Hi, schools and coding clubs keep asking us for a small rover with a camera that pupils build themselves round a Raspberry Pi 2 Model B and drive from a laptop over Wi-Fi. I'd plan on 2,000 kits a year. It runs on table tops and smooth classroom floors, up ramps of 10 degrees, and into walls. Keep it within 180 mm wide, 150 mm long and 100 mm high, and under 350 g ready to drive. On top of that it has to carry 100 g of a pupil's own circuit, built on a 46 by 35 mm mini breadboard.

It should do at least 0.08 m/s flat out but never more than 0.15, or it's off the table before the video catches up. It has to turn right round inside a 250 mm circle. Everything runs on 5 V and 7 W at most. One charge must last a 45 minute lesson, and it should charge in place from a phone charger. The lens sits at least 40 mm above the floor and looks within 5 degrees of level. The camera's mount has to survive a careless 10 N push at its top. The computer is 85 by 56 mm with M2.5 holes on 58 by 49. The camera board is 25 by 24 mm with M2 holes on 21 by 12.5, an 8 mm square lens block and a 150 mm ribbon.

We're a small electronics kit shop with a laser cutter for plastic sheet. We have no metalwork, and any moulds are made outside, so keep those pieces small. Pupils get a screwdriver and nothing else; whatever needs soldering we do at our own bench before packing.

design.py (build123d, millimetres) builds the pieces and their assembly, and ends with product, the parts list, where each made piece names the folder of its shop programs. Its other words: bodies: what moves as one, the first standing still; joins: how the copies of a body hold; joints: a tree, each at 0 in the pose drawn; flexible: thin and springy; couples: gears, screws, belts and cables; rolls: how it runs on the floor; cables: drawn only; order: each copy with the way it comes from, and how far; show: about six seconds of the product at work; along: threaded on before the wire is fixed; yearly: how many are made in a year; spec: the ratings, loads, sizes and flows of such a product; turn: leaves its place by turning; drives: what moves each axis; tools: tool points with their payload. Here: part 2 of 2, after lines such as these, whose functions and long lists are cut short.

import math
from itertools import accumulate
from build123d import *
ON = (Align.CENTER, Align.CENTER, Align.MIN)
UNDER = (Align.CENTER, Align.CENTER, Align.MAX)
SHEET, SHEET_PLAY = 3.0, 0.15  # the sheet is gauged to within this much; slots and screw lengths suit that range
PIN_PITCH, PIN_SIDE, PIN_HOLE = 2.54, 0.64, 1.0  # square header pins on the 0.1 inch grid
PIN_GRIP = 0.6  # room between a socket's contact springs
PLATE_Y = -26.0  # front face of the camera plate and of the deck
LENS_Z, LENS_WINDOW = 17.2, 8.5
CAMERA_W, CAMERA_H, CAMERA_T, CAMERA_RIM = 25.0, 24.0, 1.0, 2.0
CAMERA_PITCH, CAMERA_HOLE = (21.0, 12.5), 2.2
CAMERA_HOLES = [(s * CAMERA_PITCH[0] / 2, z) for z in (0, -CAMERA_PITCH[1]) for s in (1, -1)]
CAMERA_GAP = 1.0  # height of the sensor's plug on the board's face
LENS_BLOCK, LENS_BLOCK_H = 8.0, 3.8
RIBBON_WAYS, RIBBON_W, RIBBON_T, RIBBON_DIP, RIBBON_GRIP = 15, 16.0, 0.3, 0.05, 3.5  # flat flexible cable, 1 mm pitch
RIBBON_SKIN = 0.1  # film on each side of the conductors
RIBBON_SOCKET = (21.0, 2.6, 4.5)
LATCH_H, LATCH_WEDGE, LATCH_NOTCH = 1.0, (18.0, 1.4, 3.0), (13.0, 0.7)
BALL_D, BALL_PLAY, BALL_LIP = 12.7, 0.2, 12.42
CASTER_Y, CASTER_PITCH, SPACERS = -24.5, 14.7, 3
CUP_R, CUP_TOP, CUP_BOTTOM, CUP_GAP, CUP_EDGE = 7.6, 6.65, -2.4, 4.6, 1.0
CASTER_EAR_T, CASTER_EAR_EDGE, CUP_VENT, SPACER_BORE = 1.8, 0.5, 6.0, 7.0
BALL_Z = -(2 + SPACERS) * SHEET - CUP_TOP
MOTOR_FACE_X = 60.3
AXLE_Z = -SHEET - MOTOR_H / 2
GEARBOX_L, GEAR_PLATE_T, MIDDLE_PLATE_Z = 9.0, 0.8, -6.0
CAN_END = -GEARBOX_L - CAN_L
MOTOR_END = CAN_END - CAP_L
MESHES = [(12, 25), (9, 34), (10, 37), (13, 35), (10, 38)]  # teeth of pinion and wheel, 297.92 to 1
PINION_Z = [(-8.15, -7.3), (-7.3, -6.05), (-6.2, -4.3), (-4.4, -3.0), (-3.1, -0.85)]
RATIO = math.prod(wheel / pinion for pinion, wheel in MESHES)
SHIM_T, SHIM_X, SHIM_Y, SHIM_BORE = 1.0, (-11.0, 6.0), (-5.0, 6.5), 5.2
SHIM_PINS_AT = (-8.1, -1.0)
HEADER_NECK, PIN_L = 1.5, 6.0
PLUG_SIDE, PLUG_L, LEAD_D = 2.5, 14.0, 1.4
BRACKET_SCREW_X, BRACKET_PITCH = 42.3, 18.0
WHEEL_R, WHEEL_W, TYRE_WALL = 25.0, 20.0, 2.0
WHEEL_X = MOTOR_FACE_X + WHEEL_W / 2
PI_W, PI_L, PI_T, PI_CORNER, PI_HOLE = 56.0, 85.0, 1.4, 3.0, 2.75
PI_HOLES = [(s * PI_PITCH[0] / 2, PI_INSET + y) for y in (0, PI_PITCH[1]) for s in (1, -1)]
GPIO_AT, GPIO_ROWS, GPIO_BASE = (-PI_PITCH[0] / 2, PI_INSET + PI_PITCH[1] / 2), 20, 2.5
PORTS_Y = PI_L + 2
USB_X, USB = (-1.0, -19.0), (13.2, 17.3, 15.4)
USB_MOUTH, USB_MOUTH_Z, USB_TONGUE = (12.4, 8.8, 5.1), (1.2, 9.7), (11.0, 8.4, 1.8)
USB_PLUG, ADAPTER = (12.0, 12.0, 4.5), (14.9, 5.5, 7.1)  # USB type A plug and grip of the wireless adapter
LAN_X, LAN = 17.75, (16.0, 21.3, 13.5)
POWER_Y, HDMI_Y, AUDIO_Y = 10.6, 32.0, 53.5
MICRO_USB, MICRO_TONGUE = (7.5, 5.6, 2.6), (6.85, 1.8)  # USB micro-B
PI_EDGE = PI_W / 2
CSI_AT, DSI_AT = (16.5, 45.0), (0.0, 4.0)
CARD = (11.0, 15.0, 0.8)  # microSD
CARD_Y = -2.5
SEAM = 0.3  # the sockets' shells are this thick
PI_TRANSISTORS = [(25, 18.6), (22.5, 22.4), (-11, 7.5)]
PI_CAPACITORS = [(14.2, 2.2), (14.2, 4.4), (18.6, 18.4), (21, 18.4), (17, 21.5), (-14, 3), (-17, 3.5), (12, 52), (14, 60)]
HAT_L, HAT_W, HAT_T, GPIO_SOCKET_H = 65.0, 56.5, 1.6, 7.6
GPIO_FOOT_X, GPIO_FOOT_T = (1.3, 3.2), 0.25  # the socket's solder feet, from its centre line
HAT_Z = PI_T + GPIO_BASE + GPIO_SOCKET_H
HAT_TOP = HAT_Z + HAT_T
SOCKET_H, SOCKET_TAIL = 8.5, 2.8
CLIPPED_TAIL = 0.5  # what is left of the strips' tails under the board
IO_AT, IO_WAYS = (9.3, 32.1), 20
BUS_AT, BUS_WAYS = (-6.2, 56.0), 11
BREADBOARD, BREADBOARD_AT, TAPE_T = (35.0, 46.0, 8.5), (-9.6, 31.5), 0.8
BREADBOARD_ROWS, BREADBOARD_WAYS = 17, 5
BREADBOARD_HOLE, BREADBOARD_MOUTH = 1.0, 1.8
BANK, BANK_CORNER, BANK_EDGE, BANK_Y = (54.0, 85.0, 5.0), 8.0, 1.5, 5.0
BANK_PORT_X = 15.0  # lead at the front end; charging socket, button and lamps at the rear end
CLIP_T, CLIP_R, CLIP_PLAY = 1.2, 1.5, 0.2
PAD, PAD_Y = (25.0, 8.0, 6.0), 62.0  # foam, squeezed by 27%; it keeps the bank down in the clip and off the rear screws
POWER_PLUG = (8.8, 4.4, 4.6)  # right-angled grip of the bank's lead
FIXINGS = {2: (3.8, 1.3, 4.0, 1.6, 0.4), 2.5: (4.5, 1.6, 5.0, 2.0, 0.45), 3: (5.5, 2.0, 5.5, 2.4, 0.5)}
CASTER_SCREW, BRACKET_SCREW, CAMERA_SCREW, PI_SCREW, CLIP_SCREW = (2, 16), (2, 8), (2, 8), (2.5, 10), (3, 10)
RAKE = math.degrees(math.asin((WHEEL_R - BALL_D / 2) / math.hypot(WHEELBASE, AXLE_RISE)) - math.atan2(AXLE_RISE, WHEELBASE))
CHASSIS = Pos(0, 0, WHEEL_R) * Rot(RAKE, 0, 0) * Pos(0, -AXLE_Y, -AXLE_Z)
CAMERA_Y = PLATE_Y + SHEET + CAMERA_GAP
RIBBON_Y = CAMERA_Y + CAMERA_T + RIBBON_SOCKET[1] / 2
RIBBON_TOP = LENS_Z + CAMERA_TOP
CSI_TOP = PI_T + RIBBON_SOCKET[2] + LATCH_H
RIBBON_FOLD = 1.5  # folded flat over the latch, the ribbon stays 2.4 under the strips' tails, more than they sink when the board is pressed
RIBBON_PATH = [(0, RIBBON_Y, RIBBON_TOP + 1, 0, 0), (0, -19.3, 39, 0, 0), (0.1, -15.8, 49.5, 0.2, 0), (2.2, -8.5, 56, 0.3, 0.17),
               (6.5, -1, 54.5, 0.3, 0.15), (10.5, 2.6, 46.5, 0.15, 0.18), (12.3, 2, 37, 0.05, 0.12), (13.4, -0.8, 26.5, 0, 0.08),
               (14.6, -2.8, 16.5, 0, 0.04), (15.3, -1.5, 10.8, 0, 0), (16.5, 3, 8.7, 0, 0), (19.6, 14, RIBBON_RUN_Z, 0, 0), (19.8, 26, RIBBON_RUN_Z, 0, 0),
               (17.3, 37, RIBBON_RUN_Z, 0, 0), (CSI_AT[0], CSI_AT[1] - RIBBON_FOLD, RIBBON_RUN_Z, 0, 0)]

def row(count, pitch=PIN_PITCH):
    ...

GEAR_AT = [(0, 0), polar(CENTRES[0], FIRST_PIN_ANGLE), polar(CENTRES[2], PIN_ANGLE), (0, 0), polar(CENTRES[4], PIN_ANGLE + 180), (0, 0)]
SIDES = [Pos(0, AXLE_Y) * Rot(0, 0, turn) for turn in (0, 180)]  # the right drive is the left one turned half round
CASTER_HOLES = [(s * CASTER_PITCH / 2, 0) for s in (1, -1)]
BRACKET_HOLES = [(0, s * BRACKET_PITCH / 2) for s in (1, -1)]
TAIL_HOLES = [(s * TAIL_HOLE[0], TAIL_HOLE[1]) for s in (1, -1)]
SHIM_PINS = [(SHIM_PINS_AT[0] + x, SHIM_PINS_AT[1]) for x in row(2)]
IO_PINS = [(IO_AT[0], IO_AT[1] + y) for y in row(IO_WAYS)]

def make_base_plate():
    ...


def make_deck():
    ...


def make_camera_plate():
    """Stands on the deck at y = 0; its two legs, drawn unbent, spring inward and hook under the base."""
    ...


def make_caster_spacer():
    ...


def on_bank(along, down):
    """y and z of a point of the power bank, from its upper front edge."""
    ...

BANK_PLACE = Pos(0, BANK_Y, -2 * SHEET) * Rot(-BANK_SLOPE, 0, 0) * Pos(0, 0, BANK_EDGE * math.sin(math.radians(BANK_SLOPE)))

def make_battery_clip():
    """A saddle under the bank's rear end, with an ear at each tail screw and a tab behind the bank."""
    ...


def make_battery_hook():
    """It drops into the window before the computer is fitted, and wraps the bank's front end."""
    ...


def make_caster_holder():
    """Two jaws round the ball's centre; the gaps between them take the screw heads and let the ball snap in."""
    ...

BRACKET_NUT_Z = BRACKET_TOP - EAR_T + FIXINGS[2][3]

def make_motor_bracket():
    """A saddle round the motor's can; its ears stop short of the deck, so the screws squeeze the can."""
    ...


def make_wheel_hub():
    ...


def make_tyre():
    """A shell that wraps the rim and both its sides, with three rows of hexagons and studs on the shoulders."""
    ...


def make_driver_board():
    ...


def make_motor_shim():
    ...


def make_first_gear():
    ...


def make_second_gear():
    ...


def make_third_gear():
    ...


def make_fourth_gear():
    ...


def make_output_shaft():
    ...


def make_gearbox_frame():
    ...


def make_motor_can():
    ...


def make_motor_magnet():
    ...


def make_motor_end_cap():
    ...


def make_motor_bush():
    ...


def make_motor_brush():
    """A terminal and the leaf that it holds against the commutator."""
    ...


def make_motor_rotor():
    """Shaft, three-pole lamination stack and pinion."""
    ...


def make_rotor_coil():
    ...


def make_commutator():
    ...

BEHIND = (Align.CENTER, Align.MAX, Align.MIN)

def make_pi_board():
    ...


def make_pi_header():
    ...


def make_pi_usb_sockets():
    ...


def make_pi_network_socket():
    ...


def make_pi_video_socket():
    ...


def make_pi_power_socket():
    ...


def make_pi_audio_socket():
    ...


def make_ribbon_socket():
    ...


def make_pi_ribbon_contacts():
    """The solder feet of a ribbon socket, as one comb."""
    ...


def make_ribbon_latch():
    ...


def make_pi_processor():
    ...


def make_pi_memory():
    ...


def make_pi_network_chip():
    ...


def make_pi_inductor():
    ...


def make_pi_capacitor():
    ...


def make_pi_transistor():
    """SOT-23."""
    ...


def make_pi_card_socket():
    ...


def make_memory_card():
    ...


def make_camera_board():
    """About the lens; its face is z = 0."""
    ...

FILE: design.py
def make_camera_lens():
    with BuildPart() as lens:
        Box(LENS_BLOCK, LENS_BLOCK, LENS_BLOCK_H, align=ON)
        Cylinder(3.7, LENS_BLOCK_H + 0.9, align=ON)
        Cylinder(2.9, LENS_BLOCK_H + 1.9, align=ON)
        chamfer(lens.edges().sort_by(Axis.Z)[-1], 0.4)
        with Locations((0, 0, LENS_BLOCK_H + 1.9)):
            Cone(0.6, 1.1, 0.6, align=UNDER, mode=Mode.SUBTRACT)
    return lens.part


def make_camera_flex():
    """The sensor's tail and its plug."""
    with BuildPart() as flex:
        with Locations((0, -LENS_BLOCK / 2)):
            Box(5.5, 5, 0.3, align=BEHIND)
        with Locations((0, -7.5)):
            Box(7.5, 4.5, CAMERA_GAP - 0.1, align=BEHIND)
    return flex.part


def make_camera_spacer():
    with BuildPart() as spacer:
        Cylinder(2, CAMERA_GAP, align=ON)
        Hole(CAMERA_HOLE / 2)
    return spacer.part


def ribbon_sections(count):
    """Planes across the ribbon, evenly along it from the camera to the computer."""
    centres = [Vector(p[:3]) for p in RIBBON_PATH]
    across = [Vector(1, -p[3], p[4]).normalized() for p in RIBBON_PATH]
    run = [0, *accumulate((b - a).length for a, b in zip(centres, centres[1:]))]
    left, right = (Edge.make_spline([c + w * s * RIBBON_W / 2 for c, w in zip(centres, across)], [(0, 0, 1), (0, 1, 0)], parameters=run, scale=False) for s in (1, -1))
    planes = []
    for share in (k / (count - 1) for k in range(count)):
        ahead, width = left % share + right % share, (left @ share - right @ share).normalized()
        planes.append(Plane((left @ share + right @ share) / 2, width, ahead - width * ahead.dot(width)))
    return planes


def make_camera_ribbon():
    """Straight in both sockets, and between them a loop that passes under the driver board and is folded into the computer's socket. The film dips between the conductors."""
    face = [(-RIBBON_W / 2, RIBBON_T / 2), *[(x + u, RIBBON_T / 2 - dip) for x in row(RIBBON_WAYS - 1, 1) for u, dip in ((-0.2, 0), (0, RIBBON_DIP), (0.2, 0))], (RIBBON_W / 2, RIBBON_T / 2)]
    with BuildPart() as ribbon:
        with BuildSketch(*ribbon_sections(61)):
            Polygon(*[(x, -y) for x, y in face], *reversed(face), align=None)
        loft()
        with BuildSketch(Plane(RIBBON_PATH[-1][:3], (1, 0, 0), (0, 1, 0))):
            Rectangle(RIBBON_W, RIBBON_T)
        revolve(axis=Axis((0, CSI_AT[1] - RIBBON_FOLD, CSI_TOP), (-1, 0, 0)), revolution_arc=90)
        for (x, y, z), socket_top in ((RIBBON_PATH[0][:3], RIBBON_TOP), ((*CSI_AT, CSI_TOP), CSI_TOP)):
            with Locations((x, y, z)):
                Box(RIBBON_W, RIBBON_T, z - socket_top + RIBBON_GRIP, align=UNDER)
    return ribbon.part


def make_gpio_socket():
    """2 x 20 ways, surface-mounted; it hangs under z = 0."""
    with BuildPart() as socket:
        with Locations((0, 0, -GPIO_FOOT_T)):
            Box(2 * PIN_PITCH, GPIO_ROWS * PIN_PITCH, GPIO_SOCKET_H - GPIO_FOOT_T, align=UNDER)
        with GridLocations(sum(GPIO_FOOT_X), PIN_PITCH, 2, GPIO_ROWS):
            Box(GPIO_FOOT_X[1] - GPIO_FOOT_X[0], PIN_SIDE, GPIO_FOOT_T, align=UNDER)
        with Locations((0, 0, -GPIO_SOCKET_H)), GridLocations(PIN_PITCH, PIN_PITCH, 2, GPIO_ROWS):
            Box(PIN_GRIP, PIN_GRIP, PIN_L + 0.5, align=ON, mode=Mode.SUBTRACT)
    return socket.part


def socket_strip(ways):
    with BuildPart() as strip:
        Box(PLUG_SIDE, ways * PIN_PITCH, SOCKET_H, align=ON)
        with GridLocations(0, PIN_PITCH, 1, ways):
            Box(PIN_SIDE, PIN_SIDE, HAT_T + CLIPPED_TAIL, align=UNDER)
            with Locations((0, 0, SOCKET_H)):
                Box(1.4, 1.4, 0.8, align=UNDER, mode=Mode.SUBTRACT)
                Box(PIN_GRIP, PIN_GRIP, PIN_L + 0.5, align=UNDER, mode=Mode.SUBTRACT)
    return strip.part


def make_io_socket():
    return socket_strip(IO_WAYS)


def make_bus_socket():
    return socket_strip(BUS_WAYS)


def make_breadboard():
    with BuildPart(mode=Mode.PRIVATE) as hole:  # a hole and its funnel
        with BuildSketch():
            Rectangle(BREADBOARD_MOUTH, BREADBOARD_MOUTH)
        extrude(amount=-0.9, taper=30)
        Box(BREADBOARD_HOLE, BREADBOARD_HOLE, PIN_L, align=UNDER)
    with BuildPart() as board:
        Box(*BREADBOARD, align=ON)
        fillet(board.edges().filter_by(Axis.Z), 1)
        with Locations((0, 0, BREADBOARD[2])):
            Box(3, 32, 4, align=UNDER, mode=Mode.SUBTRACT)
            with GridLocations((BREADBOARD_WAYS + 2) * PIN_PITCH, 0, 2, 1), GridLocations(PIN_PITCH, PIN_PITCH, BREADBOARD_WAYS, BREADBOARD_ROWS):
                add(hole.part, mode=Mode.SUBTRACT)
    return board.part


def make_breadboard_tape():
    with BuildPart() as tape:
        Box(*BREADBOARD[:2], TAPE_T, align=ON)
        fillet(tape.edges().filter_by(Axis.Z), 1)
    return tape.part


def make_shim_header():
    """Two right-angle pins, about their pads on the shim's top."""
    with BuildPart() as header:
        with Locations((0, HEADER_NECK)):
            Box(2 * PIN_PITCH, PIN_PITCH, PIN_PITCH, align=(Align.CENTER, Align.MIN, Align.MIN))
        with Locations((0, 0, PIN_PITCH / 2)), GridLocations(PIN_PITCH, 0, 2, 1):
            Box(PIN_SIDE, HEADER_NECK + PIN_PITCH + PIN_L, PIN_SIDE, align=(Align.CENTER, Align.MIN, Align.CENTER))
            with Locations((0, 0, PIN_SIDE / 2)):
                Box(PIN_SIDE, PIN_SIDE, PIN_PITCH + SHIM_T + 0.2, align=UNDER)
    return header.part


def plug_housing():
    with BuildPart(mode=Mode.PRIVATE) as housing:
        Box(PLUG_SIDE, PLUG_SIDE, PLUG_L, align=ON)
        with Locations((PLUG_SIDE / 2, 0, 5.5)):  # window of the contact's latch
            Box(0.5, 1.2, 3.5, mode=Mode.SUBTRACT)
    return housing.part


def make_motor_plug():
    with BuildPart() as plug:
        add(plug_housing())
        Box(PIN_GRIP, PIN_GRIP, PIN_L + 0.5, align=ON, mode=Mode.SUBTRACT)
    return plug.part


def make_driver_plug():
    with BuildPart() as plug:
        add(plug_housing())
        Box(PIN_SIDE, PIN_SIDE, PIN_L, align=UNDER)
    return plug.part


def make_power_bank():
    """About its upper front edge."""
    width, length, thickness = BANK
    with BuildPart() as bank:
        with BuildSketch():
            RectangleRounded(width, length, BANK_CORNER, align=(Align.CENTER, Align.MIN))
        extrude(amount=-thickness)
        fillet(bank.faces().filter_by(Axis.Z).edges(), BANK_EDGE)
        with Locations((BANK_PORT_X, length, -thickness / 2)):  # USB micro-B socket for charging, with its tongue
            Box(MICRO_TONGUE[0], 2 * MICRO_USB[1], MICRO_TONGUE[1], mode=Mode.SUBTRACT)
            with Locations((0, -1, 0.3)):
                Box(5, MICRO_USB[1], 0.6, align=(Align.CENTER, Align.MAX, Align.CENTER))
        with BuildSketch(Plane.XZ.offset(-length)):  # button and four charge lamps
            with Locations((-BANK_PORT_X, -thickness / 2)):
                SlotOverall(6, 1.6)
                SlotOverall(5.4, 1, mode=Mode.SUBTRACT)
        extrude(amount=SEAM, mode=Mode.SUBTRACT)
        with Locations((-BANK_PORT_X, length - 2 * BANK_CORNER, -thickness)), GridLocations(3, 0, 4, 1):
            Cylinder(0.5, SEAM, align=ON, mode=Mode.SUBTRACT)
    return bank.part


def make_battery_pad():
    with BuildPart() as pad:
        Box(*PAD, align=UNDER)
    return pad.part


def make_power_plug():
    """USB micro-B; its shoulder is y = 0."""
    with BuildPart() as plug:
        Box(*POWER_PLUG, align=(Align.CENTER, Align.MIN, Align.CENTER))
        fillet(plug.edges().filter_by(Axis.Y), 1.2)
        Box(MICRO_TONGUE[0], 5.2, MICRO_TONGUE[1], align=(Align.CENTER, Align.MAX, Align.CENTER))
    return plug.part


def make_wireless_adapter():
    """About its plug's tip."""
    ahead = (Align.CENTER, Align.MIN, Align.CENTER)
    with BuildPart() as adapter:
        with Locations((0, USB_PLUG[1])):
            Box(*ADAPTER, align=ahead)
        fillet(adapter.edges().filter_by(Axis.Y), 1)
        Box(*USB_PLUG, align=ahead)
        with Locations((0, 0, 0.15 + USB_TONGUE[2] / 2)):
            Box(USB_TONGUE[0] + 0.2, USB_MOUTH[1], USB_TONGUE[2] - 0.04, align=ahead, mode=Mode.SUBTRACT)
    return adapter.part


def make_ball():
    with BuildPart() as ball:
        Sphere(BALL_D / 2)
    return ball.part


def cheese_screw(size, length):
    head_d, head_h = FIXINGS[size][:2]
    with BuildPart() as screw:
        Cylinder(head_d / 2, head_h, align=ON)
        fillet(screw.edges().sort_by(Axis.Z)[-1], head_h / 3)
        Cylinder(size / 2, length, align=UNDER)
        chamfer(screw.edges().sort_by(Axis.Z)[0], size / 8)
        with Locations((0, 0, head_h)):
            Box(head_d, size / 4 + 0.05, head_h / 2, align=UNDER, mode=Mode.SUBTRACT)
    return screw.part


def hex_nut(size):
    flats, height = FIXINGS[size][2:4]
    with BuildPart() as nut:
        Cylinder(flats * 0.58, height, align=ON)
        chamfer(nut.edges().filter_by(GeomType.CIRCLE), flats * 0.09)
        with BuildSketch():
            RegularPolygon(flats / 2, 6, major_radius=False)
        extrude(amount=height, mode=Mode.INTERSECT)
        Hole(size / 2)
    return nut.part


def make_caster_screw():
    return cheese_screw(*CASTER_SCREW)


def make_bracket_screw():
    return cheese_screw(*BRACKET_SCREW)


def make_camera_screw():
    return cheese_screw(*CAMERA_SCREW)


def make_pi_screw():
    return cheese_screw(*PI_SCREW)


def make_clip_screw():
    return cheese_screw(*CLIP_SCREW)


def make_small_nut():
    return hex_nut(2)


def make_camera_nut():
    return hex_nut(2)


def make_pi_nut():
    return hex_nut(2.5)


def make_clip_nut():
    return hex_nut(3)


# ---- Places

FLIP = Rot(180, 0, 0)
MOTORS = [CHASSIS * side * Plane((MOTOR_FACE_X, 0, AXLE_Z), (0, 1, 0), (1, 0, 0)).location for side in SIDES]
WHEELS = [motor * Pos(0, 0, WHEEL_W / 2) for motor in MOTORS]
SHIMS = [motor * Pos(0, 0, MOTOR_END) * Rot(0, 180, 0) for motor in MOTORS]
MOTOR_PLUGS = [shim * Pos(x, y + HEADER_NECK + PIN_PITCH, SHIM_T + PIN_PITCH / 2) * Rot(-90, 0, 0) * Rot(0, 0, -90) for shim in SHIMS for x, y in SHIM_PINS]
DRIVER_PLUGS = [CHASSIS * Pos(x, y, HAT_TOP + SOCKET_H) for x, y in IO_PINS[-4:]]
BRACKETS = [CHASSIS * side * Pos(BRACKET_SCREW_X, 0, AXLE_Z) for side in SIDES]
CASTER = CHASSIS * Pos(0, CASTER_Y, BALL_Z)
CAMERA = CHASSIS * Pos(0, CAMERA_Y, LENS_Z) * Rot(90, 0, 0)
PI = CHASSIS * Pos(0, 0, PI_T)
TO_LEFT = Rot(0, 0, -90)
RIBBON_SOCKETS = [PI * Pos(*CSI_AT) * Rot(0, 0, 180), PI * Pos(*DSI_AT)]
CAMERA_SOCKET = CHASSIS * Pos(0, RIBBON_Y, RIBBON_TOP - LATCH_H - RIBBON_SOCKET[2])
POWER_SOCKET = PI * Pos(PI_EDGE + 1, POWER_Y) * TO_LEFT
POWER_BANK = CHASSIS * BANK_PLACE

if __name__ == "__main__":
    spacer, bracket, hub, tyre = make_caster_spacer(), make_motor_bracket(), make_wheel_hub(), make_tyre()
    frame, can, magnet, cap, bush, brush = make_gearbox_frame(), make_motor_can(), make_motor_magnet(), make_motor_end_cap(), make_motor_bush(), make_motor_brush()
    rotor, coil, commutator, shaft = make_motor_rotor(), make_rotor_coil(), make_commutator(), make_output_shaft()
    first, second, third, fourth = make_first_gear(), make_second_gear(), make_third_gear(), make_fourth_gear()
    shim, header, socket, latch = make_motor_shim(), make_shim_header(), make_ribbon_socket(), make_ribbon_latch()
    small_nut = make_small_nut()
    assembly = Compound(children=[
        CHASSIS * Pos(0, 0, -2 * SHEET) * make_base_plate(),  # Base plate-1
        CHASSIS * Pos(0, 0, -SHEET) * make_deck(),  # Deck-1
        *[CASTER * Pos(0, 0, CUP_TOP + k * SHEET) * spacer for k in range(SPACERS)],  # Caster spacer
        CASTER * make_caster_holder(),  # Caster holder-1
        CASTER * make_ball(),  # Ball-1
        *[CASTER * Pos(x, y, CUP_TOP - CASTER_EAR_T) * FLIP * make_caster_screw() for x, y in CASTER_HOLES],  # Caster screw
        *[CHASSIS * Pos(x, CASTER_Y, -SHEET) * Rot(0, 0, 90) * small_nut for x, _ in CASTER_HOLES],  # Small nut
        *[motor * frame for motor in MOTORS],  # Gearbox frame
        *[motor * can for motor in MOTORS],  # Motor can
        *[motor * Rot(0, 0, turn) * magnet for motor in MOTORS for turn in (0, 180)],  # Motor magnet
        *[motor * cap for motor in MOTORS],  # Motor end cap
        *[motor * Pos(0, 0, z) * bush for motor in MOTORS for z in (-GEARBOX_L + GEAR_PLATE_T - 0.05, CAN_END)],  # Motor bush
        *[motor * Rot(0, 0, turn) * brush for motor in MOTORS for turn in (0, 180)],  # Motor brush
        *[motor * rotor for motor in MOTORS],  # Motor rotor
        *[motor * Rot(0, 0, turn) * coil for motor in MOTORS for turn in (0, 120, 240)],  # Rotor coil
        *[motor * commutator for motor in MOTORS],  # Commutator
        *[motor * Pos(*GEAR_AT[1]) * first for motor in MOTORS],  # First gear
        *[motor * Pos(*GEAR_AT[2]) * second for motor in MOTORS],  # Second gear
        *[motor * Pos(*GEAR_AT[3]) * third for motor in MOTORS],  # Third gear
        *[motor * Pos(*GEAR_AT[4]) * fourth for motor in MOTORS],  # Fourth gear
        *[motor * shaft for motor in MOTORS],  # Output shaft
        *[place * shim for place in SHIMS],  # Motor shim
        *[place * Pos(*SHIM_PINS_AT, SHIM_T) * header for place in SHIMS],  # Shim header
        *[place * bracket for place in BRACKETS],  # Motor bracket
        *[place * Pos(x, y, -AXLE_Z) * make_bracket_screw() for place in BRACKETS for x, y in BRACKET_HOLES],  # Bracket screw
        *[place * Pos(x, y, BRACKET_NUT_Z) * FLIP * small_nut for place in BRACKETS for x, y in BRACKET_HOLES],  # Small nut
        *[place * hub for place in WHEELS],  # Wheel hub
        *[place * Rot(0, 0, -RAKE * s) * tyre for place, s in zip(WHEELS, (1, -1))],  # Tyre
        CHASSIS * make_pi_board(),  # Pi board-1
        PI * Pos(*GPIO_AT) * make_pi_header(),  # Pi header-1
        *[PI * Pos(x, PORTS_Y) * make_pi_usb_sockets() for x in USB_X],  # Pi USB sockets
        PI * Pos(LAN_X, PORTS_Y) * make_pi_network_socket(),  # Pi network socket-1
        PI * Pos(PI_EDGE + 1.5, HDMI_Y) * TO_LEFT * make_pi_video_socket(),  # Pi video socket-1
        PI * Pos(PI_EDGE, AUDIO_Y) * TO_LEFT * make_pi_audio_socket(),  # Pi audio socket-1
        POWER_SOCKET * make_pi_power_socket(),  # Pi power socket-1
        *[place * socket for place in RIBBON_SOCKETS],  # Pi ribbon socket
        *[place * Pos(0, 0, RIBBON_SOCKET[2]) * latch for place in RIBBON_SOCKETS],  # Pi ribbon latch
        *[place * make_pi_ribbon_contacts() for place in RIBBON_SOCKETS],  # Pi ribbon contacts
        PI * Pos(-3, 27) * make_pi_processor(),  # Pi processor-1
        PI * Pos(-6, 58) * make_pi_network_chip(),  # Pi network chip-1
        *[PI * Pos(18.5, y) * make_pi_inductor() for y in (4.5, 12)],  # Pi inductor
        *[PI * Pos(*place) * make_pi_capacitor() for place in PI_CAPACITORS],  # Pi capacitor
        *[PI * Pos(*place) * make_pi_transistor() for place in PI_TRANSISTORS],  # Pi transistor
        CHASSIS * Pos(-3, 32) * FLIP * make_pi_memory(),  # Pi memory-1
        CHASSIS * Pos(0, CARD_Y + CARD[1] - 10.5) * FLIP * make_pi_card_socket(),  # Pi card socket-1
        CHASSIS * Pos(0, CARD_Y, -0.28 - CARD[2]) * make_memory_card(),  # Memory card-1
        PI * Pos(USB_X[0], PORTS_Y - USB_MOUTH[1], USB_MOUTH_Z[0] + USB_MOUTH[2] / 2) * make_wireless_adapter(),  # Wireless adapter-1
        *[PI * Pos(x, y) * Rot(0, 0, 130) * make_pi_screw() for x, y in PI_HOLES],  # Pi screw
        *[CHASSIS * Pos(x, y, -2 * SHEET) * FLIP * Rot(0, 0, 90) * make_pi_nut() for x, y in PI_HOLES],  # Pi nut
        CHASSIS * Pos(0, 0, HAT_Z) * make_driver_board(),  # Driver board-1
        CHASSIS * Pos(*GPIO_AT, HAT_Z) * make_gpio_socket(),  # GPIO socket-1
        CHASSIS * Pos(*IO_AT, HAT_TOP) * make_io_socket(),  # IO socket-1
        CHASSIS * Pos(*BUS_AT, HAT_TOP) * TO_LEFT * make_bus_socket(),  # Bus socket-1
        CHASSIS * Pos(*BREADBOARD_AT, HAT_TOP) * make_breadboard_tape(),  # Breadboard tape-1
        CHASSIS * Pos(*BREADBOARD_AT, HAT_TOP + TAPE_T) * make_breadboard(),  # Breadboard-1
        *[place * make_motor_plug() for place in MOTOR_PLUGS],  # Motor plug
        *[place * make_driver_plug() for place in DRIVER_PLUGS],  # Driver plug
        CHASSIS * Pos(0, PLATE_Y + SHEET) * Rot(90, 0, 0) * make_camera_plate(),  # Camera plate-1
        CAMERA * make_camera_board(),  # Camera board-1
        CAMERA * make_camera_lens(),  # Camera lens-1
        CAMERA * make_camera_flex(),  # Camera flex-1
        CAMERA_SOCKET * socket,  # Camera socket-1
        CAMERA_SOCKET * Pos(0, 0, RIBBON_SOCKET[2]) * latch,  # Camera latch-1
        *[CAMERA * Pos(*place) * make_camera_spacer() for place in CAMERA_HOLES],  # Camera spacer
        *[CAMERA * Pos(*place, CAMERA_GAP + SHEET) * Rot(0, 0, turn) * make_camera_screw() for place, turn in zip(CAMERA_HOLES, (-25, 20, 40, 0))],  # Camera screw
        *[CAMERA * Pos(*place, -CAMERA_T) * FLIP * make_camera_nut() for place in CAMERA_HOLES],  # Camera nut
        CHASSIS * make_camera_ribbon(),  # Camera ribbon-1
        POWER_BANK * make_power_bank(),  # Power bank-1
        POWER_SOCKET * Pos(0, 0.7, MICRO_USB[2] / 2) * make_power_plug(),  # Power plug-1
        CHASSIS * make_battery_clip(),  # Battery clip-1
        CHASSIS * make_battery_hook(),  # Battery hook-1
        CHASSIS * Pos(0, PAD_Y, -2 * SHEET) * make_battery_pad(),  # Battery pad-1
        *[CHASSIS * Pos(*place) * make_clip_screw() for place in TAIL_HOLES],  # Clip screw
        *[CHASSIS * Pos(*place, -2 * SHEET - CLIP_T) * FLIP * make_clip_nut() for place in TAIL_HOLES],  # Clip nut
    ])


# ---- The product

def point(place, x=0.0, y=0.0, z=0.0):
    return [round(v, 3) for v in (place * Pos(x, y, z)).position]


def way(place, x=0.0, y=0.0, z=1.0):
    return [round(v, 6) for v in (place * Pos(x, y, z)).position - place.position]


def copies(piece, *numbers):
    return [f"{piece}-{n}" for n in numbers]


def lead(finish, start, arch, end):
    """A jumper lead from one plug's top, over the points of its arch, into another's."""
    spots = [Vector(point(start, z=PLUG_L)), *(Vector(point(CHASSIS, *p)) for p in arch), Vector(point(end, z=PLUG_L))]
    ways = [UP, *(list(((c - b).normalized() + (b - a).normalized()).normalized()) for a, b, c in zip(spots, spots[1:], spots[2:])), DOWN]
    return {"d": LEAD_D, "finish": finish, "through": [["chassis", list(p), w] for p, w in zip(spots, ways)]}


def bought(name, finish, grams, **more):
    return {"bought": name, "finish": finish, "grams": grams, **more}


def screw(size, length, colour):
    thread = {"male": True, "d": size, "pitch": FIXINGS[size][4], "from": [0, 0, 0], "to": [0, 0, -length]}
    return {"bought": f"nylon slotted cheese head screw ISO 1207 M{size}x{length}", "finish": f"{colour} plastic", "material": "PA6", "threads": [thread]}


def nut(size, colour):
    thread = {"male": False, "d": size, "pitch": FIXINGS[size][4], "from": [0, 0, 0], "to": [0, 0, FIXINGS[size][3]]}
    return {"bought": f"nylon hexagon nut ISO 4032 M{size}", "finish": f"{colour} plastic", "material": "PA6", "threads": [thread]}


UP, DOWN, REAR, FRONT, LEFT = way(CHASSIS), way(CHASSIS, z=-1), way(CHASSIS, 0, 1, 0), way(CHASSIS, 0, -1, 0), [1, 0, 0]
GEARMOTOR = f"N20 micro metal gearmotor 6 V 0.36 A with {RATIO:.0f}:1 spur gearbox"
COMPUTER = "Raspberry Pi 2 Model B single-board computer 5 V 3 W"
CAMERA_MODULE = "Raspberry Pi camera module v1.3, 3.3 V 0.8 W"
BLACK, FROSTED, CREAM, RIBBON_FILM = "#17171a plastic", "#dfe3e6 plastic", "#e6e0c8 plastic", "#f2f3f5 plastic"
HANDS = ("left", "right")
STAGES = ["rotor", "first gear", "second gear", "third gear", "fourth gear", "wheel"]
STAGE_PIECES = ["Motor rotor", "First gear", "Second gear", "Third gear", "Fourth gear", "Output shaft"]
MOTOR_VOLTS, FREE_RPM, STALL_NM, STALL_AMPS = 6, 45, 0.28, 0.36  # the low-power winding
RAIL_VOLTS, DRIVER_OHMS = 5, 0.9
TRIP_VOLTS, SHUNT_OHMS = 0.2, 1  # the bridges limit each motor to 0.2 A
FULL_NM = STALL_NM / STALL_AMPS * RAIL_VOLTS / (MOTOR_VOLTS / STALL_AMPS + DRIVER_OHMS)  # on a driver without that limit
PEAK_NM = STALL_NM / STALL_AMPS * TRIP_VOLTS / SHUNT_OHMS
TOP_RPM = FREE_RPM * RAIL_VOLTS / MOTOR_VOLTS
PI_PARTS = ["Pi board-1", "Pi header-1", *copies("Pi USB sockets", 1, 2), "Pi network socket-1", "Pi video socket-1", "Pi audio socket-1", "Pi power socket-1",
            *copies("Pi ribbon socket", 1, 2), *copies("Pi ribbon latch", 1, 2), *copies("Pi ribbon contacts", 1, 2), "Pi processor-1", "Pi network chip-1", *copies("Pi inductor", 1, 2),
            *copies("Pi capacitor", *range(1, len(PI_CAPACITORS) + 1)), *copies("Pi transistor", *range(1, len(PI_TRANSISTORS) + 1)), "Pi memory-1", "Pi card socket-1"]
CAMERA_PARTS = ["Camera board-1", "Camera lens-1", "Camera flex-1", "Camera socket-1", "Camera latch-1"]


def rotor_parts(n):
    return [f"Motor rotor-{n}", f"Commutator-{n}", *copies("Rotor coil", 3 * n - 2, 3 * n - 1, 3 * n)]


def motor_parts(n):
    return [*(f"{piece}-{n}" for piece in ("Gearbox frame", "Motor can", "Motor end cap", *STAGE_PIECES[1:])), *rotor_parts(n),
            *(copy for piece in ("Motor magnet", "Motor bush", "Motor brush") for copy in copies(piece, 2 * n - 1, 2 * n))]


def put(names, side=None, travel=20, **more):
    return {"put": [names] if isinstance(names, str) else names, **({"from": side, "travel": travel} if side else {}), **more}


def drive_steps(n):
    outward, inward = way(MOTORS[n - 1]), way(SHIMS[n - 1])
    return [{"group": f"motor {n}", "steps": [put(motor_parts(n)), put(f"Motor shim-{n}", inward, 5), put(f"Shim header-{n}", inward, 5)]},
            {"group": f"drive {n}", "steps": [put(f"Motor bracket-{n}"), put(copies("Small nut", 2 * n + 1, 2 * n + 2), DOWN, 12), put(f"@motor {n}", UP)]},
            put(f"@drive {n}", DOWN), put(copies("Bracket screw", 2 * n - 1, 2 * n), UP),
            {"group": f"wheel {n}", "steps": [put(f"Wheel hub-{n}"), put(f"Tyre-{n}", outward, 25)]},
            put(f"@wheel {n}", outward)]


product = {
    "name": "Camera rover",
    "yearly": 2000,
    "pieces": {
        "Base plate": {"folder": "base_plate", "material": "acrylic", "finish": BLACK},
        "Deck": {"folder": "deck", "material": "acrylic", "finish": FROSTED},
        "Camera plate": {"folder": "camera_plate", "material": "acrylic", "finish": FROSTED},
        "Caster spacer": {"folder": "caster_spacer", "material": "acrylic", "finish": BLACK},
        "Caster holder": {"folder": "caster_holder", "material": "acetal (POM)", "finish": "#26262a plastic"},
        "Motor bracket": {"folder": "motor_bracket", "material": "PA6", "finish": "#5b2c96 plastic"},
        "Wheel hub": {"folder": "wheel_hub", "material": "ABS", "finish": "#ff7412 plastic"},
        "Tyre": {"folder": "tyre", "material": "silicone", "finish": "clear #ffb98a"},
        "Battery clip": {"folder": "battery_clip", "material": "ABS", "finish": BLACK, "flexible": True},
        "Battery hook": {"folder": "battery_hook", "material": "ABS", "finish": BLACK, "flexible": True},
        "Driver board": {"folder": "driver_board", "material": "FR4", "finish": BLACK},
        "Motor shim": {"folder": "motor_shim", "material": "FR4", "finish": BLACK},
        "Ball": {"bought": f"BALL {BALL_D}"},
        "Gearbox frame": bought(GEARMOTOR, "brass", 2.6),
        "Motor can": bought(GEARMOTOR, "zinc steel", 2.3),
        "Motor magnet": bought(GEARMOTOR, "dark grey plastic", 0.4),
        "Motor end cap": bought(GEARMOTOR, BLACK, 0.25),
        "Motor bush": bought(GEARMOTOR, "phosphor bronze", 0.04),
        "Motor brush": bought(GEARMOTOR, "zinc steel", 0.02),
        "Motor rotor": bought(GEARMOTOR, "steel", 1.2),
        "Rotor coil": bought(GEARMOTOR, "copper", 0.2),
        "Commutator": bought(GEARMOTOR, "copper", 0.03),
        "First gear": bought(GEARMOTOR, "blackened steel", 0.1),
        "Second gear": bought(GEARMOTOR, "blackened steel", 0.2),
        "Third gear": bought(GEARMOTOR, "blackened steel", 0.2),
        "Fourth gear": bought(GEARMOTOR, "blackened steel", 0.2),
        "Output shaft": bought(GEARMOTOR, "steel", 0.9),
        "Pi board": bought(COMPUTER, "#1f7a3d plastic", 16),
        "Pi header": bought(COMPUTER, BLACK, 2.6),
        "Pi USB sockets": bought(COMPUTER, "stainless steel", 5.5),
        "Pi network socket": bought(COMPUTER, "stainless steel", 5),
        "Pi video socket": bought(COMPUTER, "stainless steel", 1.6),
        "Pi audio socket": bought(COMPUTER, BLACK, 0.8),
        "Pi power socket": bought(COMPUTER, "stainless steel", 0.3),

        "Pi ribbon socket": bought(COMPUTER, BLACK, 0.4),
        "Pi ribbon latch": bought(COMPUTER, CREAM, 0.1),
        "Pi ribbon contacts": bought(COMPUTER, "stainless steel", 0.05),
        "Pi processor": bought(COMPUTER, BLACK, 0.5),
        "Pi memory": bought(COMPUTER, BLACK, 0.3),
        "Pi network chip": bought(COMPUTER, BLACK, 0.2),
        "Pi inductor": bought(COMPUTER, "dark grey plastic", 0.15),
        "Pi capacitor": bought(COMPUTER, "#a88a58 plastic", 0.02),
        "Pi transistor": bought(COMPUTER, BLACK, 0.01),
        "Pi card socket": bought(COMPUTER, "stainless steel", 0.4),
        "Memory card": bought("microSD card 8 GB", BLACK, 0.3),
        "Wireless adapter": bought("nano USB Wi-Fi adapter 802.11n, 5 V 0.5 W", BLACK, 2),
        "Camera board": bought(CAMERA_MODULE, "#1f7a3d plastic", 1.8),
        "Camera lens": bought(CAMERA_MODULE, BLACK, 0.6),
        "Camera flex": bought(CAMERA_MODULE, "#c8763c plastic", 0.1),
        "Camera socket": bought(CAMERA_MODULE, CREAM, 0.4),
        "Camera latch": bought(CAMERA_MODULE, "dark grey plastic", 0.1),
        "Camera spacer": {"bought": "nylon spacer washer 2.2 x 4 x 1", "finish": "white plastic", "material": "PA6"},
        "Camera ribbon": bought("flat flexible cable, 15 ways at 1 mm, 150 mm", RIBBON_FILM, 1.1, flexible=True),
        "GPIO socket": bought("surface-mount HAT pin socket 2 x 20, 2.54 mm, 6.4 mm over its feet, 3 A", BLACK, 3),
        "IO socket": bought("pin socket 1 x 20, 2.54 mm, 3 A", BLACK, 1.7),
        "Bus socket": bought("pin socket 1 x 11, 2.54 mm, 3 A", BLACK, 0.9),
        "Shim header": bought("right-angle pin header 1 x 2, 2.54 mm, 3 A", BLACK, 0.15),
        "Breadboard": bought("self-adhesive mini breadboard, 170 points", "#1fb0ee plastic", 12),
        "Breadboard tape": bought("self-adhesive mini breadboard, 170 points", "white plastic", 0.3),
        "Motor plug": bought("female plug of a 26 AWG jumper lead, 2.54 mm, 2 A", BLACK, 0.2),
        "Driver plug": bought("male plug of a 26 AWG jumper lead, 2.54 mm, 2 A", BLACK, 0.2),
        "Power bank": bought("card-size USB power bank 85 x 54 x 5, 5 V 1.5 A, 1500 mAh lithium cell with protection, thermistor, micro-B charging socket and built-in flat lead", "white plastic", 45),
        "Power plug": bought("USB micro-B plug 5 V 1.5 A of the power bank's lead", "white plastic", 0.8),
        "Battery pad": {"bought": "self-adhesive soft foam pad 25 x 8 x 6", "finish": "dark grey foam", "material": "foam"},
        "Caster screw": screw(*CASTER_SCREW, "white"),
        "Bracket screw": screw(*BRACKET_SCREW, "white"),
        "Camera screw": screw(*CAMERA_SCREW, "black"),
        "Pi screw": screw(*PI_SCREW, "white"),
        "Clip screw": screw(*CLIP_SCREW, "white"),
        "Small nut": nut(2, "white"),
        "Camera nut": nut(2, "black"),
        "Pi nut": nut(2.5, "white"),
        "Clip nut": nut(3, "white"),
    },
    "bodies": {
        "chassis": ["Base plate-1"],
        **{f"{hand} wheel": [f"Output shaft-{n}", f"Wheel hub-{n}", f"Tyre-{n}"] for n, hand in enumerate(HANDS, 1)},
        **{f"{hand} rotor": rotor_parts(n) for n, hand in enumerate(HANDS, 1)},
        **{f"{hand} {STAGES[k]}": [f"{STAGE_PIECES[k]}-{n}"] for n, hand in enumerate(HANDS, 1) for k in range(1, 5)},
        "ball": ["Ball-1"],
    },
    "joins": [
        ["Camera plate-1", "Base plate-1", "snap"],
        ["Ball-1", "Caster holder-1", "snap"],
        *[[part, "Pi board-1", "solder"] for part in PI_PARTS[1:] if "latch" not in part],
        *[[f"Pi ribbon latch-{n}", f"Pi ribbon socket-{n}", "press"] for n in (1, 2)],
        ["Memory card-1", "Pi card socket-1", "press"],
        ["Wireless adapter-1", "Pi USB sockets-1", "press"],
        ["Power plug-1", "Pi power socket-1", "press"],
        ["Camera ribbon-1", "Camera latch-1", "press"],
        ["Camera ribbon-1", "Pi ribbon latch-1", "press"],
        ["GPIO socket-1", "Pi header-1", "press"],
        *[[socket, "Driver board-1", "solder"] for socket in ("GPIO socket-1", "IO socket-1", "Bus socket-1")],
        ["Breadboard tape-1", "Driver board-1", "glue"],  # its own adhesive foam
        *[[f"Driver plug-{n}", "IO socket-1", "press"] for n in range(1, 5)],
        *[[f"Motor plug-{n}", f"Shim header-{(n + 1) // 2}", "press"] for n in range(1, 5)],
        *[[f"Motor brush-{n}", f"Motor shim-{(n + 1) // 2}", "solder"] for n in range(1, 5)],
        *[[f"Shim header-{n}", f"Motor shim-{n}", "solder"] for n in (1, 2)],
        *[[f"Wheel hub-{n}", f"Output shaft-{n}", "press"] for n in (1, 2)],  # on the bore's crush ribs; the flat carries the torque
        *[[f"Small nut-{n + 2}", f"Motor bracket-{(n + 1) // 2}", "press"] for n in range(1, 5)],
        *[[f"Tyre-{n}", f"Wheel hub-{n}", "press"] for n in (1, 2)],
        ["Battery pad-1", "Base plate-1", "glue"],  # its own adhesive
    ],
    "joints": [
        *[{"name": f"{hand} {STAGES[k]}", "type": "hinge", "on": "chassis", "moves": f"{hand} {STAGES[k]}",
           "at": point(motor, *GEAR_AT[k], (*PINION_Z, (0, 0))[k][0]), "axis": LEFT} for hand, motor in zip(HANDS, MOTORS) for k in range(5, -1, -1)],
        # The ball turns without end every way
        {"name": "caster", "type": "ball", "on": "chassis", "moves": "ball", "at": point(CASTER), "axis": LEFT, "range": {"tilt": [-90, 90], "lean": [-90, 90], "turn": [-1800, 1800]}},
    ],
    "couples": [{"follows": f"{hand} {STAGES[k]}", "drive": f"{hand} {STAGES[k + 1]}", "ratio": -MESHES[k][1] / MESHES[k][0],
                 "between": [f"{STAGE_PIECES[k]}-{n}", f"{STAGE_PIECES[k + 1]}-{n}"]} for n, hand in enumerate(HANDS, 1) for k in range(4, -1, -1)],
    "drives": [{"joint": f"{hand} wheel", "by": [f"Motor can-{n}", f"Motor rotor-{n}"], "rated": round(FULL_NM / 4, 3),
                "peak": round(PEAK_NM, 3), "speed": round(TOP_RPM * 360 / 60), "brake": False} for n, hand in enumerate(HANDS, 1)],
    "tools": [{"on": "Breadboard-1", "at": point(CHASSIS, *BREADBOARD_AT, HAT_TOP + TAPE_T + BREADBOARD[2]), "payload_kg": 0.1}],
    "rolls": {"along": [0, -1, 0], "wheels": [["left wheel", "Tyre-1"], ["right wheel", "Tyre-2"], ["caster.turn", "Ball-1"]]},
    # 5 V, 1.5 A: power bank > flat lead > the computer's micro USB socket and its fuse. Pulling this plug stops everything.
    # 5 V, 1 A: any USB charger > the socket in the bank's rear end; the bank is charged in its place.
    # Computer, camera and wireless adapter take 0.7 A; the rover 0.85 A on the move, for about an hour, and 1.1 A with both wheels stalled (1.2 C from the cell).
    # 5 V, 0.7 A: header pins 2 and 4 > driver board > DRV8833 double bridge (1.5 A a channel, limited to 0.2 A), and the 5 V ways of the long socket.
    # 3.3 V, 0.3 A: the computer's regulator > camera, by the ribbon. 3.3 V, 0.25 A: the driver board's regulator > its touch, converter, buffer and memory chips.
    # Right motor, 0.2 A stalled: GPIO 19 and 20 > bridge B > green and white leads > shim. Left motor: GPIO 21 and 26 > bridge A > red and black leads > shim.
    # The right motor has its plus terminal on the shim's other pad, so that plus to plus drives both wheels forward
    # Commands and video go by the wireless adapter. The rover has no brake, encoder, fan or stop button.
    "cables": [
        lead("#12a578 plastic", MOTOR_PLUGS[3], [(-36.8, 59.5, 25), (-37.2, 54, 36), (-30, 44.5, 45.5), (-12, 38.5, 49.6), (4, 43.5, 45)], DRIVER_PLUGS[0]),
        lead("white plastic", MOTOR_PLUGS[2], [(-34.7, 58, 22), (-35.3, 54.5, 36), (-29, 47, 46.5), (-12, 41.5, 50.6), (4, 46.5, 45.6)], DRIVER_PLUGS[1]),
        lead("#dc1e3c plastic", MOTOR_PLUGS[1], [(36.3, 73.5, 22.5), (41, 68.5, 30.3), (42.3, 61.5, 35), (30.2, 52, 38.9), (16, 48.5, 43)], DRIVER_PLUGS[2]),
        lead(BLACK, MOTOR_PLUGS[0], [(28.7, 78.5, 25.7), (10, 80, 41.5), (-10.8, 69, 42.8), (0, 58, 43.5)], DRIVER_PLUGS[3]),
        {"d": RIBBON_T - 2 * RIBBON_SKIN, "finish": RIBBON_FILM, "through": [["chassis", point(CAMERA_SOCKET, z=RIBBON_SOCKET[2] + LATCH_H - RIBBON_GRIP), UP],
                                                          *[["chassis", point(CHASSIS * p.location), way(CHASSIS * p.location)] for p in ribbon_sections(31)],
                                                          *[["chassis", point(CHASSIS, *CSI_AT, z), DOWN] for z in (CSI_TOP, CSI_TOP - RIBBON_GRIP)]]},
        {"d": 1, "finish": "white plastic", "through": [["chassis", point(CHASSIS, *spot), way(CHASSIS, *heading)] for spot, heading in (  # the flat lead, through the window
            ((PI_EDGE + 1.7 + POWER_PLUG[1] / 2, POWER_Y - POWER_PLUG[0] / 2, PI_T + MICRO_USB[2] / 2), (0, -1, 0)), ((24, -4, 0.8), (-1, 0, 0)), ((11, -5, 2.2), (-1, 0, 0)),
            ((6.6, -5, -2.4), (0, 0, -1)), ((10.6, -4.5, -7.6), (1, 0, 0)), ((BANK_PORT_X, 0.5, -8.2), (0, 1, 0)), ((BANK_PORT_X, *on_bank(0, BANK[2] / 2)), (0, 1, 0)))]},
    ],
    "order": [
        put("Base plate-1"), put("Deck-1", UP), put("Battery hook-1", UP),
        {"group": "computer", "steps": [put(PI_PARTS), put("Memory card-1", FRONT)]},
        put("@computer", UP), put(copies("Pi screw", 1, 2, 3, 4), UP), put(copies("Pi nut", 1, 2, 3, 4), DOWN),
        {"group": "caster", "steps": [put("Caster holder-1"), put(copies("Caster screw", 1, 2), DOWN, 30), *[put(f"Caster spacer-{n}", UP) for n in range(1, SPACERS + 1)]]},
        put(copies("Small nut", 1, 2), UP), put("@caster", DOWN), put("Ball-1", DOWN),
        *drive_steps(1), *drive_steps(2),
        {"group": "camera", "steps": [put("Camera plate-1"), put(copies("Camera screw", 1, 2, 3, 4), FRONT), put(copies("Camera spacer", 1, 2, 3, 4), REAR),
                                      put(CAMERA_PARTS, REAR), put(copies("Camera nut", 1, 2, 3, 4), REAR)]},
        put("@camera", UP),
        put("Camera ribbon-1", UP),
        {"group": "driver", "steps": [put("Driver board-1"), put("GPIO socket-1", DOWN), put("IO socket-1", UP), put("Bus socket-1", UP),
                                      put(["Breadboard-1", "Breadboard tape-1"], UP)]},
        put("@driver", UP),
        *[put(f"{plug}-{n}", UP) for n in range(1, 5) for plug in ("Motor plug", "Driver plug")],
        put("Battery pad-1", DOWN), put("Power bank-1", path=[[0, 10, 0], [0, 0, -15]]),
        put("Battery clip-1", DOWN), put(copies("Clip screw", 1, 2), UP), put(copies("Clip nut", 1, 2), DOWN),
        put("Wireless adapter-1", REAR), put("Power plug-1", LEFT),
    ],
    "show": [{"move": {"roll": 160}, "seconds": 2.6}, {"move": {"roll": 160}, "seconds": 0.8}, {"move": {"roll": 0}, "seconds": 2.6}],
    "spec": {"grams": 280,
             "volts": RAIL_VOLTS, "watts": 7, "size": [2 * WHEEL_X + WHEEL_W, None, None],
             "loads": [{"joint": f"{hand} wheel", "newton_metres": round(FULL_NM, 2)} for hand in HANDS]},
}
